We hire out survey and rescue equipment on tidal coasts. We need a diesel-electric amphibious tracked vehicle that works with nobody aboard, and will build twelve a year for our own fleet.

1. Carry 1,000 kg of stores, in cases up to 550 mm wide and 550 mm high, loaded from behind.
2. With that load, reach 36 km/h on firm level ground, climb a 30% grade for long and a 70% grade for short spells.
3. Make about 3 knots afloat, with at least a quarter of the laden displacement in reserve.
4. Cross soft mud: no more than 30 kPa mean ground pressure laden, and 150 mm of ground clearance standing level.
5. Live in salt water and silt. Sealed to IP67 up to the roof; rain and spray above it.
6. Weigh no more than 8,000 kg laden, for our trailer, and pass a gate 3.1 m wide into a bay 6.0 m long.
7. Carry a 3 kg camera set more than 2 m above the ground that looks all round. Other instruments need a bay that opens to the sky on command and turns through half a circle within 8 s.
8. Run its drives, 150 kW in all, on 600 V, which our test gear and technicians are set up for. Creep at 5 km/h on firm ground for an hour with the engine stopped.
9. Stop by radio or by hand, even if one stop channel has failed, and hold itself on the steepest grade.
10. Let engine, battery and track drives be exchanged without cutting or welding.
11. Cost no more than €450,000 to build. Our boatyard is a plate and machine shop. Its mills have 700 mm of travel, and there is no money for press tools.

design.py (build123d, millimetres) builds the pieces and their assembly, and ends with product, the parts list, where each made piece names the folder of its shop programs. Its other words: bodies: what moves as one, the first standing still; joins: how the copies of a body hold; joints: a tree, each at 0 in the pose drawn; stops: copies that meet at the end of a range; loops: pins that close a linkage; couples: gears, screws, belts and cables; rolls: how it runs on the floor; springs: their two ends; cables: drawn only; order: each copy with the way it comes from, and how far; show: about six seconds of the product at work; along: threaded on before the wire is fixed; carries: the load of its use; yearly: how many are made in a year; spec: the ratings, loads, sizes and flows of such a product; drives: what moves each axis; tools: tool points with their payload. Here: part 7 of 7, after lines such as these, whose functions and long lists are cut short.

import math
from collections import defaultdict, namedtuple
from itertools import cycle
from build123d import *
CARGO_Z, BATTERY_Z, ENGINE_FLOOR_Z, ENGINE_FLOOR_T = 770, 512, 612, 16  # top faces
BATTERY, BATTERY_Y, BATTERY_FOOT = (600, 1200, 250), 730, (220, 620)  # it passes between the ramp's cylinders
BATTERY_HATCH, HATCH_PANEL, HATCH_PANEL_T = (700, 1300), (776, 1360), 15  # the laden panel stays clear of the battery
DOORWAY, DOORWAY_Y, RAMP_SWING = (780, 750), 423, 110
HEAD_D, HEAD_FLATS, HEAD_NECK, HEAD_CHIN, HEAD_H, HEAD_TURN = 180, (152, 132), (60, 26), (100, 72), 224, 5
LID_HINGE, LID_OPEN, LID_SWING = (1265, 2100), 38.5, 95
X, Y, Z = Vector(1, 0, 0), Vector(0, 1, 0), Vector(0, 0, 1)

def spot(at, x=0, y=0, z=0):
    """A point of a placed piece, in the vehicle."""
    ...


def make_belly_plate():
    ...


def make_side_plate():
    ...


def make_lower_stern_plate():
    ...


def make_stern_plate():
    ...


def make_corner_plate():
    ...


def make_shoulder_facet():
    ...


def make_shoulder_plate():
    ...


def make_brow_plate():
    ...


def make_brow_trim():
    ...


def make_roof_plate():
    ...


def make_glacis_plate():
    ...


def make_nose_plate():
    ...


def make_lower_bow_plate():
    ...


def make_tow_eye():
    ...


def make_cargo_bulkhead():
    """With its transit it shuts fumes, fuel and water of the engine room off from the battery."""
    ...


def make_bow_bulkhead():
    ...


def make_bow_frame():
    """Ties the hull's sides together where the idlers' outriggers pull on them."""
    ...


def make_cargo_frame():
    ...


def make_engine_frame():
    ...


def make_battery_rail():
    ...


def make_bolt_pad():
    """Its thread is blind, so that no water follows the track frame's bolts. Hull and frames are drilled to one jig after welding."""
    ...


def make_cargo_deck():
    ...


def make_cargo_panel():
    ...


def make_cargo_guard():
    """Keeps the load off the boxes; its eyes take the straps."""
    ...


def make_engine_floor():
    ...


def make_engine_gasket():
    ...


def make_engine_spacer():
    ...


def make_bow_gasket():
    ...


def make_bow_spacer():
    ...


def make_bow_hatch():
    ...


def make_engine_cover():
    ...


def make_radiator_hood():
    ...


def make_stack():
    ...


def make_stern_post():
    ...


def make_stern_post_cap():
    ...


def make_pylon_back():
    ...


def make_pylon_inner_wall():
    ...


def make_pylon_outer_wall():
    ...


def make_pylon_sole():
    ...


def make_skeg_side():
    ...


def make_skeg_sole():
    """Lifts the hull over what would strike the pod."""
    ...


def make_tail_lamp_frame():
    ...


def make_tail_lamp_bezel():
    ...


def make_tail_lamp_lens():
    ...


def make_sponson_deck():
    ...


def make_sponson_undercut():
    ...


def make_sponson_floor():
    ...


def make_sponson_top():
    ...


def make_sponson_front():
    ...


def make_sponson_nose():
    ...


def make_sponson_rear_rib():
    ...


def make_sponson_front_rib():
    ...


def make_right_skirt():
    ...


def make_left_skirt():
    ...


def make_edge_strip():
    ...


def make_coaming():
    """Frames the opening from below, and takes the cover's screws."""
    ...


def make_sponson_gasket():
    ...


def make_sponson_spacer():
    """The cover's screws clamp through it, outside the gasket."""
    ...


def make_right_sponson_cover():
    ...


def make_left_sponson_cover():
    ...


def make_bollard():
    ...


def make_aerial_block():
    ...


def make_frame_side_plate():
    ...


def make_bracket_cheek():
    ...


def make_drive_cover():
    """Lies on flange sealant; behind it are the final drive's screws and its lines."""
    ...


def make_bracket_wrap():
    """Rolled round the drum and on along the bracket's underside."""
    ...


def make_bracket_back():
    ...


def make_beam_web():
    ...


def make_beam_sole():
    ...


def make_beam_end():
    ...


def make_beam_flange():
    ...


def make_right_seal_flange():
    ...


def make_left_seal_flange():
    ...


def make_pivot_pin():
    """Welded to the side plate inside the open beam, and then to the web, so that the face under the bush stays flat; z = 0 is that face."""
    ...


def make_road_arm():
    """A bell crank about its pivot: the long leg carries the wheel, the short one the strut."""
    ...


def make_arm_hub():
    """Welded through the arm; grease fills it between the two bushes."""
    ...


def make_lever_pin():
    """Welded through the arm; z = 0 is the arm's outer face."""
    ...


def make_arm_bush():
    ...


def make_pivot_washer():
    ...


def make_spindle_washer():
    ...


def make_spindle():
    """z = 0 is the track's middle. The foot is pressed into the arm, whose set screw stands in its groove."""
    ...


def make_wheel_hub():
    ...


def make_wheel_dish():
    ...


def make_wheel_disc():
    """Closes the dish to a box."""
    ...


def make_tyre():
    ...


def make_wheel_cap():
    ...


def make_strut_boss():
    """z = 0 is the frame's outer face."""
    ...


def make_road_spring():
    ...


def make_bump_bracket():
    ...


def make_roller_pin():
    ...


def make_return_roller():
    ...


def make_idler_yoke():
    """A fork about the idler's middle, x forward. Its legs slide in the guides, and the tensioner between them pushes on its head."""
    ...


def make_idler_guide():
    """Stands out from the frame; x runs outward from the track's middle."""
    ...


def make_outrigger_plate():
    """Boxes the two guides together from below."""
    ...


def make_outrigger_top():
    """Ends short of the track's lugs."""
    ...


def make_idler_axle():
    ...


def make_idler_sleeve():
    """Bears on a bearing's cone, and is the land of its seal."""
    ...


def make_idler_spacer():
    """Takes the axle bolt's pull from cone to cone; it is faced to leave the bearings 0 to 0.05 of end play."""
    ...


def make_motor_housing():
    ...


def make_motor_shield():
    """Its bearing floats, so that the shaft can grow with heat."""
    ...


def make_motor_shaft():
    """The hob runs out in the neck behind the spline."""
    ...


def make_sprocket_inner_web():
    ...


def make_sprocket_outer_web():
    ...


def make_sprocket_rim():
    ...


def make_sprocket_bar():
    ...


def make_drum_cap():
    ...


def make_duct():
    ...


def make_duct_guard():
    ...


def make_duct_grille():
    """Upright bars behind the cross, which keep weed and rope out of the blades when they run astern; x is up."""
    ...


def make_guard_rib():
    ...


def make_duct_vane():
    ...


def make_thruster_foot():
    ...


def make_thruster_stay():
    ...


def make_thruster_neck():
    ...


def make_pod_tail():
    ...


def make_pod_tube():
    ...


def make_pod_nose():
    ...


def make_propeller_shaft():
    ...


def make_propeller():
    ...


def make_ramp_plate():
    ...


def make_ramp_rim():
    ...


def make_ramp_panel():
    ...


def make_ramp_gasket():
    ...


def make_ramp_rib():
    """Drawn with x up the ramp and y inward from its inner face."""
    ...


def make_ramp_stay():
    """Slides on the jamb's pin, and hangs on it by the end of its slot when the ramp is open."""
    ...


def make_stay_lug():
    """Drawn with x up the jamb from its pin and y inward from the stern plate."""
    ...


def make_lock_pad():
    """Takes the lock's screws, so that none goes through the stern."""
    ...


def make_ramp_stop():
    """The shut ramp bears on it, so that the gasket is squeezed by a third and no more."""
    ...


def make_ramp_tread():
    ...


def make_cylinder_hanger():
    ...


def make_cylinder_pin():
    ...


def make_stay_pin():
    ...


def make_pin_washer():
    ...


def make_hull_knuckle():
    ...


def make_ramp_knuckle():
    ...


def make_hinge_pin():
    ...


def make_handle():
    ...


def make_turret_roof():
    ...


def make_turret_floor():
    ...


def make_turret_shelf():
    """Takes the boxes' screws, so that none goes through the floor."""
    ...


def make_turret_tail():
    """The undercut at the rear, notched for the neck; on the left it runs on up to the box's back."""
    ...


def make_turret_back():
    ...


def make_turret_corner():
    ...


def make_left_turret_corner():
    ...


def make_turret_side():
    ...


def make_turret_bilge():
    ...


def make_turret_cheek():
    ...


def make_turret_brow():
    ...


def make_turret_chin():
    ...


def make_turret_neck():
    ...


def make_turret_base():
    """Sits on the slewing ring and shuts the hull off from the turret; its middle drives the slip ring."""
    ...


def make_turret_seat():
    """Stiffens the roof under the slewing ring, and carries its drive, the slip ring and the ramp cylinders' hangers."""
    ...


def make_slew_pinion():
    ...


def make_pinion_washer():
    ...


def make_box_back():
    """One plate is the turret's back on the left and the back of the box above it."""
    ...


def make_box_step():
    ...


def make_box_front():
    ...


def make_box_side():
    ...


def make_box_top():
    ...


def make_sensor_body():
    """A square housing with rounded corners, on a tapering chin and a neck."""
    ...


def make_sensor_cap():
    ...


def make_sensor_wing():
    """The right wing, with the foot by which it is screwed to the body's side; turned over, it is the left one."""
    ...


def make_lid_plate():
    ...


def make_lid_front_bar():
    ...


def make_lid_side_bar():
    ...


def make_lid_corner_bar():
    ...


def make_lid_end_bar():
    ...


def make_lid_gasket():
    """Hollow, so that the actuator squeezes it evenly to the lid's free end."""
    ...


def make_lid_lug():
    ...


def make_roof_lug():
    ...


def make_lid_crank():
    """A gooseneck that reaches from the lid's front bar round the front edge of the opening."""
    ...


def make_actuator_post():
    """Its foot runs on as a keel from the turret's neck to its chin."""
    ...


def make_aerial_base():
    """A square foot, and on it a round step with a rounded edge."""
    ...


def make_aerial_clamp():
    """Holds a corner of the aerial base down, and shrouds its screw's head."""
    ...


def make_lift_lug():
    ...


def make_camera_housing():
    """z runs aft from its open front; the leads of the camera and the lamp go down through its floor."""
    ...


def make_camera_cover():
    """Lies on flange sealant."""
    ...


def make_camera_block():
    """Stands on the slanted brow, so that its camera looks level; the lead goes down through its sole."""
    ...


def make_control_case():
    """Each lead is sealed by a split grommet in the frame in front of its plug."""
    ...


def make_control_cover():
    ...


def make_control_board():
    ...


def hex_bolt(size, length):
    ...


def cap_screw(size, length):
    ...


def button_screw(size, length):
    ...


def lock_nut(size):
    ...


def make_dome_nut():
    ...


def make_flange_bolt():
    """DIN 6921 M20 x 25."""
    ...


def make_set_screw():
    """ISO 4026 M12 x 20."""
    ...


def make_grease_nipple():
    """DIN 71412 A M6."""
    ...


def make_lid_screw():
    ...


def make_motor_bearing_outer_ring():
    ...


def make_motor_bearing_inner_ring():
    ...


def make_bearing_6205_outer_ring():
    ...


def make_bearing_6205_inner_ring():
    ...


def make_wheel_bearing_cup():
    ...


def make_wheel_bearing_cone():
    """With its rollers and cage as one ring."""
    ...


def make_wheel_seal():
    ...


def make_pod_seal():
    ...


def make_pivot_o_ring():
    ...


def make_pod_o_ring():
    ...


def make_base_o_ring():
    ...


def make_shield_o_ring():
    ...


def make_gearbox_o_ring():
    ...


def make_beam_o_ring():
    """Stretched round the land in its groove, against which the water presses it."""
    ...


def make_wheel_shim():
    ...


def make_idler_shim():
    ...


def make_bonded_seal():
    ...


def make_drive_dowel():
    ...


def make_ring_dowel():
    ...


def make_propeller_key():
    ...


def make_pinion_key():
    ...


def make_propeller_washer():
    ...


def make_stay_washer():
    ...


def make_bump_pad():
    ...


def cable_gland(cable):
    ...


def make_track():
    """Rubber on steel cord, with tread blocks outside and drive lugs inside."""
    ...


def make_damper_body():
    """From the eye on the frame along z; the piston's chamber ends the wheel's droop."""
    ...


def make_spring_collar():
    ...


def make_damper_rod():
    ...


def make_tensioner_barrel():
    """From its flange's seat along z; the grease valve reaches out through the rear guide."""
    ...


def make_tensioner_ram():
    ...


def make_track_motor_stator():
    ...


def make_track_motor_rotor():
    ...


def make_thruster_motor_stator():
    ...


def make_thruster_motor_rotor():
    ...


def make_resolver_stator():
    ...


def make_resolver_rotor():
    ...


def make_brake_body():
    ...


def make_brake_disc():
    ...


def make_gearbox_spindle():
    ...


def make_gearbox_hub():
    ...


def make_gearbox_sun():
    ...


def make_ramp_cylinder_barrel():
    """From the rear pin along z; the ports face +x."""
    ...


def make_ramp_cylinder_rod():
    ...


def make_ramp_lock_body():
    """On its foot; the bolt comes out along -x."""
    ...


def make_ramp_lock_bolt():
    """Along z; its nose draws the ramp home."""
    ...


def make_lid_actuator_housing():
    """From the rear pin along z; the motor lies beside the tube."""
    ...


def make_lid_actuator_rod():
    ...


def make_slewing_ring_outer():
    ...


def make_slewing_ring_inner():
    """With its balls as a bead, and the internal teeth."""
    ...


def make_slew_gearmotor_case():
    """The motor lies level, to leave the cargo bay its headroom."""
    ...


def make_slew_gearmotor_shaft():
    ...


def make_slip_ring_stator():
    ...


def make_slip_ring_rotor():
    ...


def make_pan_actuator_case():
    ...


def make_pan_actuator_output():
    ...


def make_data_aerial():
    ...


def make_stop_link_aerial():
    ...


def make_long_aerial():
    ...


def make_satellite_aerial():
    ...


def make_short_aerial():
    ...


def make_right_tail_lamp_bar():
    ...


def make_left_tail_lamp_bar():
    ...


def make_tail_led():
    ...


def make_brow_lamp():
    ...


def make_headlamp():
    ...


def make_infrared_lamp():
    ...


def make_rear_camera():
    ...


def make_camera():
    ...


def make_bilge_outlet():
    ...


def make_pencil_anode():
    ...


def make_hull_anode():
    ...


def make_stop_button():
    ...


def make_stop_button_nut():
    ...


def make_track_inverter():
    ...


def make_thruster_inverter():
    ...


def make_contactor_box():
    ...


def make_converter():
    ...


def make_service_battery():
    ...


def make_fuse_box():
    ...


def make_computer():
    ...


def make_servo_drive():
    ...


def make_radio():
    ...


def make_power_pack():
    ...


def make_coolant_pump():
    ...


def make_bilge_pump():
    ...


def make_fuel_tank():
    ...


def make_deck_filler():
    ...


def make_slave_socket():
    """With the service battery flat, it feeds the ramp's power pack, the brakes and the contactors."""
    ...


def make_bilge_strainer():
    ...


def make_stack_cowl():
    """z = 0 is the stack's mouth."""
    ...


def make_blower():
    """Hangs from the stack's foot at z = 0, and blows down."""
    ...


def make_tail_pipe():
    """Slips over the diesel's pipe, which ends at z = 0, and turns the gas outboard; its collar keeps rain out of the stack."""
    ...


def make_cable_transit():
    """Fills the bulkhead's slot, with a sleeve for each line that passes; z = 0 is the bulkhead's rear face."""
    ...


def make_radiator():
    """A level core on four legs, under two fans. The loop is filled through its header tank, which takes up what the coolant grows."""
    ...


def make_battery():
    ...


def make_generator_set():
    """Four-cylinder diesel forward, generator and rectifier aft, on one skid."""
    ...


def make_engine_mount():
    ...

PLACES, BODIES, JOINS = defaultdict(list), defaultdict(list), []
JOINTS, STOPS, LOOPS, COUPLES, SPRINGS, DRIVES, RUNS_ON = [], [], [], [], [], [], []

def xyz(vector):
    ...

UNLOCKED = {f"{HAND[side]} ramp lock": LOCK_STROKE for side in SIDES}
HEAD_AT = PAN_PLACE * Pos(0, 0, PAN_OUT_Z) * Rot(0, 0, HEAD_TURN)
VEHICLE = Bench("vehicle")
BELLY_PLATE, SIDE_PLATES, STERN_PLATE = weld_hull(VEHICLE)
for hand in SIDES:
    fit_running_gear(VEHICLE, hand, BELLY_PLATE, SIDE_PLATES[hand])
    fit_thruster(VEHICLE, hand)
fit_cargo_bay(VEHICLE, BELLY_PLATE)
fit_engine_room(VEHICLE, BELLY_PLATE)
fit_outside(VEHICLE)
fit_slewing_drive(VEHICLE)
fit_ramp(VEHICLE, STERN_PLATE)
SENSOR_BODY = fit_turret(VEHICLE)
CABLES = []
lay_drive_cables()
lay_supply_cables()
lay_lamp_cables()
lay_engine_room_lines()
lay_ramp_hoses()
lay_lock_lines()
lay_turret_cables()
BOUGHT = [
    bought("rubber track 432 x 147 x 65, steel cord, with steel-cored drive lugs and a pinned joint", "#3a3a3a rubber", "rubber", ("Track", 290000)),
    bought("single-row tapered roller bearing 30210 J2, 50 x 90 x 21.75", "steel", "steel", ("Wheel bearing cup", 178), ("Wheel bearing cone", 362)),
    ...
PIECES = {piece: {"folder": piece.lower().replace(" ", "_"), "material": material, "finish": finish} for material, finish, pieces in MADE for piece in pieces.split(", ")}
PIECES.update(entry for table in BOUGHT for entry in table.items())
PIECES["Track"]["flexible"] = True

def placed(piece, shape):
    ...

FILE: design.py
if __name__ == "__main__":
    assembly = Compound(children=[
        *placed("Belly plate", make_belly_plate()),  # Belly plate
        *placed("Lower stern plate", make_lower_stern_plate()),  # Lower stern plate
        *placed("Lower bow plate", make_lower_bow_plate()),  # Lower bow plate
        *placed("Cargo frame", make_cargo_frame()),  # Cargo frame
        *placed("Engine frame", make_engine_frame()),  # Engine frame
        *placed("Bow frame", make_bow_frame()),  # Bow frame
        *placed("Battery rail", make_battery_rail()),  # Battery rail
        *placed("Bolt pad", make_bolt_pad()),  # Bolt pad
        *placed("Engine floor", make_engine_floor()),  # Engine floor
        *placed("Cargo bulkhead", make_cargo_bulkhead()),  # Cargo bulkhead
        *placed("Bow bulkhead", make_bow_bulkhead()),  # Bow bulkhead
        *placed("Cargo deck", make_cargo_deck()),  # Cargo deck
        *placed("Cargo guard", make_cargo_guard()),  # Cargo guard
        *placed("Side plate", make_side_plate()),  # Side plate
        *placed("Lift lug", make_lift_lug()),  # Lift lug
        *placed("Corner plate", make_corner_plate()),  # Corner plate
        *placed("Stern plate", make_stern_plate()),  # Stern plate
        *placed("Ramp stop", make_ramp_stop()),  # Ramp stop
        *placed("Lock pad", make_lock_pad()),  # Lock pad
        *placed("Stay lug", make_stay_lug()),  # Stay lug
        *placed("Nose plate", make_nose_plate()),  # Nose plate
        *placed("Glacis plate", make_glacis_plate()),  # Glacis plate
        *placed("Roof plate", make_roof_plate()),  # Roof plate
        *placed("Turret seat", make_turret_seat()),  # Turret seat
        *placed("Cylinder hanger", make_cylinder_hanger()),  # Cylinder hanger
        *placed("Shoulder facet", make_shoulder_facet()),  # Shoulder facet
        *placed("Brow plate", make_brow_plate()),  # Brow plate
        *placed("Brow trim", make_brow_trim()),  # Brow trim
        *placed("Stern post", make_stern_post()),  # Stern post
        *placed("Stern post cap", make_stern_post_cap()),  # Stern post cap
        *placed("Hull knuckle", make_hull_knuckle()),  # Hull knuckle
        *placed("Skeg side", make_skeg_side()),  # Skeg side
        *placed("Skeg sole", make_skeg_sole()),  # Skeg sole
        *placed("Pylon back", make_pylon_back()),  # Pylon back
        *placed("Pylon inner wall", make_pylon_inner_wall()),  # Pylon inner wall
        *placed("Pylon outer wall", make_pylon_outer_wall()),  # Pylon outer wall
        *placed("Pylon sole", make_pylon_sole()),  # Pylon sole
        *placed("Tow eye", make_tow_eye()),  # Tow eye
        *placed("Tail lamp frame", make_tail_lamp_frame()),  # Tail lamp frame
        *placed("Sponson floor", make_sponson_floor()),  # Sponson floor
        *placed("Sponson rear rib", make_sponson_rear_rib()),  # Sponson rear rib
        *placed("Sponson front rib", make_sponson_front_rib()),  # Sponson front rib
        *placed("Sponson undercut", make_sponson_undercut()),  # Sponson undercut
        *placed("Sponson nose", make_sponson_nose()),  # Sponson nose
        *placed("Sponson top", make_sponson_top()),  # Sponson top
        *placed("Sponson front", make_sponson_front()),  # Sponson front
        *placed("Sponson deck", make_sponson_deck()),  # Sponson deck
        *placed("Right skirt", make_right_skirt()),  # Right skirt
        *placed("Coaming", make_coaming()),  # Coaming
        *placed("Edge strip", make_edge_strip()),  # Edge strip
        *placed("Left skirt", make_left_skirt()),  # Left skirt
        *placed("Frame side plate", make_frame_side_plate()),  # Frame side plate
        *placed("Pivot pin", make_pivot_pin()),  # Pivot pin
        *placed("Bracket wrap", make_bracket_wrap()),  # Bracket wrap
        *placed("Bracket back", make_bracket_back()),  # Bracket back
        *placed("Beam sole", make_beam_sole()),  # Beam sole
        *placed("Beam end", make_beam_end()),  # Beam end
        *placed("Bracket cheek", make_bracket_cheek()),  # Bracket cheek
        *placed("Beam web", make_beam_web()),  # Beam web
        *placed("Beam flange", make_beam_flange()),  # Beam flange
        *placed("Right seal flange", make_right_seal_flange()),  # Right seal flange
        *placed("Left seal flange", make_left_seal_flange()),  # Left seal flange
        *placed("Beam o ring", make_beam_o_ring()),  # Beam o ring
        *placed("Strut boss", make_strut_boss()),  # Strut boss
        *placed("Roller pin", make_roller_pin()),  # Roller pin
        *placed("Idler guide", make_idler_guide()),  # Idler guide
        *placed("Outrigger plate", make_outrigger_plate()),  # Outrigger plate
        *placed("Outrigger top", make_outrigger_top()),  # Outrigger top
        *placed("Motor housing", make_motor_housing()),  # Motor housing
        *placed("Resolver stator", make_resolver_stator()),  # Resolver stator
        *placed("Base o ring", make_base_o_ring()),  # Base o ring
        *placed("Drive dowel", make_drive_dowel()),  # Drive dowel
        *placed("Track motor stator", make_track_motor_stator()),  # Track motor stator
        *placed("Motor shaft", make_motor_shaft()),  # Motor shaft
        *placed("Track motor rotor", make_track_motor_rotor()),  # Track motor rotor
        *placed("Motor bearing outer ring", make_motor_bearing_outer_ring()),  # Motor bearing outer ring
        *placed("Motor bearing inner ring", make_motor_bearing_inner_ring()),  # Motor bearing inner ring
        *placed("Resolver rotor", make_resolver_rotor()),  # Resolver rotor
        *placed("Motor shield", make_motor_shield()),  # Motor shield
        *placed("Shield o ring", make_shield_o_ring()),  # Shield o ring
        *placed("Brake body", make_brake_body()),  # Brake body
        *placed("Brake disc", make_brake_disc()),  # Brake disc
        *placed("Cap screw M8x70", cap_screw(8, 70)),  # Cap screw M8x70
        *placed("Sprocket outer web", make_sprocket_outer_web()),  # Sprocket outer web
        *placed("Sprocket bar", make_sprocket_bar()),  # Sprocket bar
        *placed("Sprocket rim", make_sprocket_rim()),  # Sprocket rim
        *placed("Sprocket inner web", make_sprocket_inner_web()),  # Sprocket inner web
        *placed("Gearbox spindle", make_gearbox_spindle()),  # Gearbox spindle
        *placed("Gearbox hub", make_gearbox_hub()),  # Gearbox hub
        *placed("Gearbox sun", make_gearbox_sun()),  # Gearbox sun
        *placed("Gearbox o ring", make_gearbox_o_ring()),  # Gearbox o ring
        *placed("Hex bolt M16x40", hex_bolt(16, 40)),  # Hex bolt M16x40
        *placed("Drum cap", make_drum_cap()),  # Drum cap
        *placed("Cap screw M10x40", cap_screw(10, 40)),  # Cap screw M10x40
        *placed("Cap screw M12x50", cap_screw(12, 50)),  # Cap screw M12x50
        *placed("Cap screw M16x45", cap_screw(16, 45)),  # Cap screw M16x45
        *placed("Drive cover", make_drive_cover()),  # Drive cover
        *placed("Button screw M8x16", button_screw(8, 16)),  # Button screw M8x16
        *placed("Bump bracket", make_bump_bracket()),  # Bump bracket
        *placed("Bump pad", make_bump_pad()),  # Bump pad
        *placed("Road arm", make_road_arm()),  # Road arm
        *placed("Arm hub", make_arm_hub()),  # Arm hub
        *placed("Lever pin", make_lever_pin()),  # Lever pin
        *placed("Arm bush", make_arm_bush()),  # Arm bush
        *placed("Pivot o ring", make_pivot_o_ring()),  # Pivot o ring
        *placed("Grease nipple", make_grease_nipple()),  # Grease nipple
        *placed("Spindle", make_spindle()),  # Spindle
        *placed("Set screw", make_set_screw()),  # Set screw
        *placed("Pivot washer", make_pivot_washer()),  # Pivot washer
        *placed("Hex bolt M20x40", hex_bolt(20, 40)),  # Hex bolt M20x40
        *placed("Damper body", make_damper_body()),  # Damper body
        *placed("Damper rod", make_damper_rod()),  # Damper rod
        *placed("Road spring", make_road_spring()),  # Road spring
        *placed("Spring collar", make_spring_collar()),  # Spring collar
        *placed("Flange bolt", make_flange_bolt()),  # Flange bolt
        *placed("Wheel hub", make_wheel_hub()),  # Wheel hub
        *placed("Wheel dish", make_wheel_dish()),  # Wheel dish
        *placed("Wheel disc", make_wheel_disc()),  # Wheel disc
        *placed("Tyre", make_tyre()),  # Tyre
        *placed("Wheel bearing cup", make_wheel_bearing_cup()),  # Wheel bearing cup
        *placed("Wheel bearing cone", make_wheel_bearing_cone()),  # Wheel bearing cone
        *placed("Wheel seal", make_wheel_seal()),  # Wheel seal
        *placed("Wheel shim", make_wheel_shim()),  # Wheel shim
        *placed("Spindle washer", make_spindle_washer()),  # Spindle washer
        *placed("Wheel cap", make_wheel_cap()),  # Wheel cap
        *placed("Tensioner barrel", make_tensioner_barrel()),  # Tensioner barrel
        *placed("Tensioner ram", make_tensioner_ram()),  # Tensioner ram
        *placed("Hex bolt M10x30", hex_bolt(10, 30)),  # Hex bolt M10x30
        *placed("Idler yoke", make_idler_yoke()),  # Idler yoke
        *placed("Hex bolt M16x80", hex_bolt(16, 80)),  # Hex bolt M16x80
        *placed("Idler spacer", make_idler_spacer()),  # Idler spacer
        *placed("Idler sleeve", make_idler_sleeve()),  # Idler sleeve
        *placed("Idler shim", make_idler_shim()),  # Idler shim
        *placed("Idler axle", make_idler_axle()),  # Idler axle
        *placed("Return roller", make_return_roller()),  # Return roller
        *placed("Bearing 6205 outer ring", make_bearing_6205_outer_ring()),  # Bearing 6205 outer ring
        *placed("Bearing 6205 inner ring", make_bearing_6205_inner_ring()),  # Bearing 6205 inner ring
        *placed("Pin washer", make_pin_washer()),  # Pin washer
        *placed("Hex bolt M10x20", hex_bolt(10, 20)),  # Hex bolt M10x20
        *placed("Cable gland M25", cable_gland(14)),  # Cable gland M25
        *placed("Cable gland M12", cable_gland(4)),  # Cable gland M12
        *placed("Cable gland M16", cable_gland(8)),  # Cable gland M16
        *placed("Cable gland M20", cable_gland(12)),  # Cable gland M20
        *placed("Hex bolt M20x60", hex_bolt(20, 60)),  # Hex bolt M20x60
        *placed("Hex bolt M20x70", hex_bolt(20, 70)),  # Hex bolt M20x70
        *placed("Track", make_track()),  # Track
        *placed("Pod tail", make_pod_tail()),  # Pod tail
        *placed("Duct vane", make_duct_vane()),  # Duct vane
        *placed("Duct", make_duct()),  # Duct
        *placed("Thruster stay", make_thruster_stay()),  # Thruster stay
        *placed("Thruster neck", make_thruster_neck()),  # Thruster neck
        *placed("Thruster foot", make_thruster_foot()),  # Thruster foot
        *placed("Pod seal", make_pod_seal()),  # Pod seal
        *placed("Pod o ring", make_pod_o_ring()),  # Pod o ring
        *placed("Propeller shaft", make_propeller_shaft()),  # Propeller shaft
        *placed("Thruster motor rotor", make_thruster_motor_rotor()),  # Thruster motor rotor
        *placed("Pod tube", make_pod_tube()),  # Pod tube
        *placed("Thruster motor stator", make_thruster_motor_stator()),  # Thruster motor stator
        *placed("Pod nose", make_pod_nose()),  # Pod nose
        *placed("Button screw M6x20", button_screw(6, 20)),  # Button screw M6x20
        *placed("Propeller key", make_propeller_key()),  # Propeller key
        *placed("Propeller", make_propeller()),  # Propeller
        *placed("Propeller washer", make_propeller_washer()),  # Propeller washer
        *placed("Lock nut M16", lock_nut(16)),  # Lock nut M16
        *placed("Duct guard", make_duct_guard()),  # Duct guard
        *placed("Guard rib", make_guard_rib()),  # Guard rib
        *placed("Duct grille", make_duct_grille()),  # Duct grille
        *placed("Button screw M5x20", button_screw(5, 20)),  # Button screw M5x20
        *placed("Button screw M5x16", button_screw(5, 16)),  # Button screw M5x16
        *placed("Hex bolt M12x30", hex_bolt(12, 30)),  # Hex bolt M12x30
        *placed("Bilge strainer", make_bilge_strainer()),  # Bilge strainer
        *placed("Cable gland M32", cable_gland(20)),  # Cable gland M32
        *placed("Battery", make_battery()),  # Battery
        *placed("Cargo panel", make_cargo_panel()),  # Cargo panel
        *placed("Button screw M8x25", button_screw(8, 25)),  # Button screw M8x25
        *placed("Control case", make_control_case()),  # Control case
        *placed("Control board", make_control_board()),  # Control board
        *placed("Cap screw M3x6", cap_screw(3, 6)),  # Cap screw M3x6
        *placed("Control cover", make_control_cover()),  # Control cover
        *placed("Cap screw M8x16", cap_screw(8, 16)),  # Cap screw M8x16
        *placed("Fuse box", make_fuse_box()),  # Fuse box
        *placed("Computer", make_computer()),  # Computer
        *placed("Servo drive", make_servo_drive()),  # Servo drive
        *placed("Track inverter", make_track_inverter()),  # Track inverter
        *placed("Thruster inverter", make_thruster_inverter()),  # Thruster inverter
        *placed("Contactor box", make_contactor_box()),  # Contactor box
        *placed("Converter", make_converter()),  # Converter
        *placed("Service battery", make_service_battery()),  # Service battery
        *placed("Power pack", make_power_pack()),  # Power pack
        *placed("Cable transit", make_cable_transit()),  # Cable transit
        *placed("Bilge pump", make_bilge_pump()),  # Bilge pump
        *placed("Coolant pump", make_coolant_pump()),  # Coolant pump
        *placed("Fuel tank", make_fuel_tank()),  # Fuel tank
        *placed("Engine mount", make_engine_mount()),  # Engine mount
        *placed("Generator set", make_generator_set()),  # Generator set
        *placed("Deck filler", make_deck_filler()),  # Deck filler
        *placed("Button screw M5x12", button_screw(5, 12)),  # Button screw M5x12
        *placed("Engine spacer", make_engine_spacer()),  # Engine spacer
        *placed("Engine gasket", make_engine_gasket()),  # Engine gasket
        *placed("Engine cover", make_engine_cover()),  # Engine cover
        *placed("Stack", make_stack()),  # Stack
        *placed("Cable gland M50", cable_gland(38)),  # Cable gland M50
        *placed("Stack cowl", make_stack_cowl()),  # Stack cowl
        *placed("Blower", make_blower()),  # Blower
        *placed("Radiator", make_radiator()),  # Radiator
        *placed("Radiator hood", make_radiator_hood()),  # Radiator hood
        *placed("Cap screw M8x12", cap_screw(8, 12)),  # Cap screw M8x12
        *placed("Hex bolt M10x25", hex_bolt(10, 25)),  # Hex bolt M10x25
        *placed("Tail pipe", make_tail_pipe()),  # Tail pipe
        *placed("Bow spacer", make_bow_spacer()),  # Bow spacer
        *placed("Bow gasket", make_bow_gasket()),  # Bow gasket
        *placed("Bow hatch", make_bow_hatch()),  # Bow hatch
        *placed("Camera", make_camera()),  # Camera
        *placed("Pencil anode", make_pencil_anode()),  # Pencil anode
        *placed("Slave socket", make_slave_socket()),  # Slave socket
        *placed("Stop button", make_stop_button()),  # Stop button
        *placed("Stop button nut", make_stop_button_nut()),  # Stop button nut
        *placed("Bilge outlet", make_bilge_outlet()),  # Bilge outlet
        *placed("Hull anode", make_hull_anode()),  # Hull anode
        *placed("Shoulder plate", make_shoulder_plate()),  # Shoulder plate
        *placed("Right tail lamp bar", make_right_tail_lamp_bar()),  # Right tail lamp bar
        *placed("Tail led", make_tail_led()),  # Tail led
        *placed("Brow lamp", make_brow_lamp()),  # Brow lamp
        *placed("Headlamp", make_headlamp()),  # Headlamp
        *placed("Tail lamp lens", make_tail_lamp_lens()),  # Tail lamp lens
        *placed("Tail lamp bezel", make_tail_lamp_bezel()),  # Tail lamp bezel
        *placed("Sponson spacer", make_sponson_spacer()),  # Sponson spacer
        *placed("Sponson gasket", make_sponson_gasket()),  # Sponson gasket
        *placed("Right sponson cover", make_right_sponson_cover()),  # Right sponson cover
        *placed("Bollard", make_bollard()),  # Bollard
        *placed("Button screw M10x50", button_screw(10, 50)),  # Button screw M10x50
        *placed("Left tail lamp bar", make_left_tail_lamp_bar()),  # Left tail lamp bar
        *placed("Left sponson cover", make_left_sponson_cover()),  # Left sponson cover
        *placed("Aerial block", make_aerial_block()),  # Aerial block
        *placed("Stop link aerial", make_stop_link_aerial()),  # Stop link aerial
        *placed("Data aerial", make_data_aerial()),  # Data aerial
        *placed("Slewing ring outer", make_slewing_ring_outer()),  # Slewing ring outer
        *placed("Slewing ring inner", make_slewing_ring_inner()),  # Slewing ring inner
        *placed("Ring dowel", make_ring_dowel()),  # Ring dowel
        *placed("Hex bolt M12x60", hex_bolt(12, 60)),  # Hex bolt M12x60
        *placed("Slew gearmotor case", make_slew_gearmotor_case()),  # Slew gearmotor case
        *placed("Slew gearmotor shaft", make_slew_gearmotor_shaft()),  # Slew gearmotor shaft
        *placed("Pinion key", make_pinion_key()),  # Pinion key
        *placed("Slew pinion", make_slew_pinion()),  # Slew pinion
        *placed("Pinion washer", make_pinion_washer()),  # Pinion washer
        *placed("Cap screw M10x30", cap_screw(10, 30)),  # Cap screw M10x30
        *placed("Slip ring stator", make_slip_ring_stator()),  # Slip ring stator
        *placed("Slip ring rotor", make_slip_ring_rotor()),  # Slip ring rotor
        *placed("Cap screw M6x20", cap_screw(6, 20)),  # Cap screw M6x20
        *placed("Ramp lock body", make_ramp_lock_body()),  # Ramp lock body
        *placed("Ramp lock bolt", make_ramp_lock_bolt()),  # Ramp lock bolt
        *placed("Ramp gasket", make_ramp_gasket()),  # Ramp gasket
        *placed("Ramp plate", make_ramp_plate()),  # Ramp plate
        *placed("Ramp rim", make_ramp_rim()),  # Ramp rim
        *placed("Ramp panel", make_ramp_panel()),  # Ramp panel
        *placed("Ramp knuckle", make_ramp_knuckle()),  # Ramp knuckle
        *placed("Ramp tread", make_ramp_tread()),  # Ramp tread
        *placed("Ramp rib", make_ramp_rib()),  # Ramp rib
        *placed("Handle", make_handle()),  # Handle
        *placed("Bonded seal", make_bonded_seal()),  # Bonded seal
        *placed("Cap screw M10x25", cap_screw(10, 25)),  # Cap screw M10x25
        *placed("Ramp cylinder barrel", make_ramp_cylinder_barrel()),  # Ramp cylinder barrel
        *placed("Ramp cylinder rod", make_ramp_cylinder_rod()),  # Ramp cylinder rod
        *placed("Cylinder pin", make_cylinder_pin()),  # Cylinder pin
        *placed("Stay washer", make_stay_washer()),  # Stay washer
        *placed("Ramp stay", make_ramp_stay()),  # Ramp stay
        *placed("Stay pin", make_stay_pin()),  # Stay pin
        *placed("Hinge pin", make_hinge_pin()),  # Hinge pin
        *placed("Dome nut", make_dome_nut()),  # Dome nut
        *placed("Turret base", make_turret_base()),  # Turret base
        *placed("Turret neck", make_turret_neck()),  # Turret neck
        *placed("Turret floor", make_turret_floor()),  # Turret floor
        *placed("Turret shelf", make_turret_shelf()),  # Turret shelf
        *placed("Actuator post", make_actuator_post()),  # Actuator post
        *placed("Turret tail", make_turret_tail()),  # Turret tail
        *placed("Turret chin", make_turret_chin()),  # Turret chin
        *placed("Turret back", make_turret_back()),  # Turret back
        *placed("Turret brow", make_turret_brow()),  # Turret brow
        *placed("Turret bilge", make_turret_bilge()),  # Turret bilge
        *placed("Turret side", make_turret_side()),  # Turret side
        *placed("Turret corner", make_turret_corner()),  # Turret corner
        *placed("Left turret corner", make_left_turret_corner()),  # Left turret corner
        *placed("Turret cheek", make_turret_cheek()),  # Turret cheek
        *placed("Turret roof", make_turret_roof()),  # Turret roof
        *placed("Box side", make_box_side()),  # Box side
        *placed("Box back", make_box_back()),  # Box back
        *placed("Box step", make_box_step()),  # Box step
        *placed("Box front", make_box_front()),  # Box front
        *placed("Box top", make_box_top()),  # Box top
        *placed("Roof lug", make_roof_lug()),  # Roof lug
        *placed("Camera housing", make_camera_housing()),  # Camera housing
        *placed("Camera block", make_camera_block()),  # Camera block
        *placed("Camera cover", make_camera_cover()),  # Camera cover
        *placed("Radio", make_radio()),  # Radio
        *placed("Aerial base", make_aerial_base()),  # Aerial base
        *placed("Aerial clamp", make_aerial_clamp()),  # Aerial clamp
        *placed("Cap screw M12x70", cap_screw(12, 70)),  # Cap screw M12x70
        *placed("Lock nut M12", lock_nut(12)),  # Lock nut M12
        *placed("Long aerial", make_long_aerial()),  # Long aerial
        *placed("Satellite aerial", make_satellite_aerial()),  # Satellite aerial
        *placed("Short aerial", make_short_aerial()),  # Short aerial
        *placed("Rear camera", make_rear_camera()),  # Rear camera
        *placed("Infrared lamp", make_infrared_lamp()),  # Infrared lamp
        *placed("Pan actuator case", make_pan_actuator_case()),  # Pan actuator case
        *placed("Pan actuator output", make_pan_actuator_output()),  # Pan actuator output
        *placed("Cap screw M6x16", cap_screw(6, 16)),  # Cap screw M6x16
        *placed("Sensor body", make_sensor_body()),  # Sensor body
        *placed("Sensor wing", make_sensor_wing()),  # Sensor wing
        *placed("Cap screw M5x45", cap_screw(5, 45)),  # Cap screw M5x45
        *placed("Cap screw M6x70", cap_screw(6, 70)),  # Cap screw M6x70
        *placed("Sensor cap", make_sensor_cap()),  # Sensor cap
        *placed("Hex bolt M12x45", hex_bolt(12, 45)),  # Hex bolt M12x45
        *placed("Lid gasket", make_lid_gasket()),  # Lid gasket
        *placed("Lid plate", make_lid_plate()),  # Lid plate
        *placed("Lid front bar", make_lid_front_bar()),  # Lid front bar
        *placed("Lid side bar", make_lid_side_bar()),  # Lid side bar
        *placed("Lid corner bar", make_lid_corner_bar()),  # Lid corner bar
        *placed("Lid end bar", make_lid_end_bar()),  # Lid end bar
        *placed("Lid lug", make_lid_lug()),  # Lid lug
        *placed("Lid crank", make_lid_crank()),  # Lid crank
        *placed("Lid actuator housing", make_lid_actuator_housing()),  # Lid actuator housing
        *placed("Lid actuator rod", make_lid_actuator_rod()),  # Lid actuator rod
        *placed("Lid screw", make_lid_screw()),  # Lid screw
        *placed("Hex bolt M10x45", hex_bolt(10, 45)),  # Hex bolt M10x45
        *placed("Lock nut M10", lock_nut(10)),  # Lock nut M10
    ])

product = {
    "name": "Amphibious tracked unmanned ground vehicle",
    "yearly": 12,
    "pieces": PIECES,
    "bodies": dict(BODIES),
    "joins": JOINS,
    "joints": JOINTS,
    "stops": STOPS,
    "loops": LOOPS,
    "couples": COUPLES,
    "springs": SPRINGS,
    "drives": DRIVES,
    "rolls": {"along": xyz(Y), "wheels": RUNS_ON},  # the sprockets roll on the tracks, and those on the ground
    "tools": [{"on": "Cargo panel-1", "at": [0, BATTERY_Y, CARGO_Z + HATCH_PANEL_T], "payload_kg": 1000},
              {"on": SENSOR_BODY, "at": xyz(spot(HEAD_AT, z=HEAD_H / 2)), "payload_kg": 3}],
    "carries": [{"on": ["Cargo panel-1"], "newtons": 9810}],
    # Rails
    #   600 V, 660 A peak: the battery (40 kWh, two 95 mm2 cores) and the generator set (110 kW, two of 50 mm2) meet in the contactor box, whose fuses feed
    #     both track inverters (two of 35 mm2 each), both thruster inverters and the converter (2 x 6 mm2). The generator cranks its diesel from this rail, and charges
    #     the battery to 90% only, so that there is room for braking. The rail floats and its insulation is watched; each cable's screen bonds the cases at its
    #     two ends, and their screws bond them to the hull.
    #   24 V, 140 A: the converter and the service battery (2 x 50 mm2 each) feed the fuse box, and that the power pack (63 A, 2 x 25 mm2), the hull's servo drive
    #     (2 x 16 mm2), the fans (21 A a side, 2 x 6 mm2), the blower and the slip ring (2 x 4 mm2), the diesel's controller and the control board (2 x 2.5 mm2),
    #     the three pumps and the computer (2 x 1.5 mm2). The power pack and the slewing drive draw their peaks from the service battery.
    #     The slave socket on the roof (2 x 25 mm2, fused with 100 A at the service battery) feeds this rail from outside.
    #   24 V behind two stop relays in series on the control board, 8 A: track brakes and contactor coils.
    #   5 V, 0.5 A: made on the control board for its controller and CAN transceiver.
    # Drivers and inputs
    #   Track motor (120 A rated, 330 A for 10 s; three 35 mm2 cores) and its resolver: track inverter. Its spring brake (2.5 A, 2 x 0.75 mm2): an output of the control board.
    #   Thruster motor (30 A rated, 60 A peak; 3 x 6 mm2): thruster inverter.
    #   Ramp cylinders and locks: power pack (hoses), whose valves have three outputs of the board. The locks' switches: three inputs of the board.
    #   Slew gearmotor (50 A rated, 100 A peak; 3 x 16 mm2), its brake and encoder: the hull's servo drive.
    #   Pan and lid actuators with their encoders: the turret's servo drive, which has its supply, CAN and both enables through the slip ring.
    #   Turret cameras, infrared lamp and aerials: the radio's switch, and through the slip ring the computer. Bow camera: the computer.
    #   Inverters, converter, battery, generator set, contactor box, servo drives and computer: CAN sockets of the board. Lamps: two outputs.
    #   Stop: two channels, each through a contact of the computer's stop receiver and one of the stop button. They enable each inverter, both servo drives and the
    #     power pack, and hold one stop relay each. When one opens, the inverters brake at once and then shut their torque off; its relay drops about two
    #     seconds later, the brakes fall and the 600 V opens. The controller reads both channels and the relays' output, and won't restart if they disagree.
    "cables": CABLES,
    "order": VEHICLE.steps,
    "show": [{"move": {"roll": 1500, "lid": -LID_OPEN, "sensor head": 90}, "seconds": 1.5},
             {"move": {"turret": 90, "sensor head": -90, "right propeller": 720, "left propeller": 720, **UNLOCKED}, "seconds": 1.5},
             {"light": True, "seconds": 0.3},
             {"move": {"ramp": RAMP_SWING, "turret": 0, "sensor head": 0}, "seconds": 1.5},
             {"move": {"ramp": 0, "lid": 0}, "seconds": 1.2},
             {"move": dict.fromkeys(UNLOCKED, 0), "seconds": 0.3}],
    "spec": {"grams": 6000000,
             "volts": 600, "watts": 150000,
             "ip": 67}}  # up to the roof; the stacks and the turret keep out rain and spray only
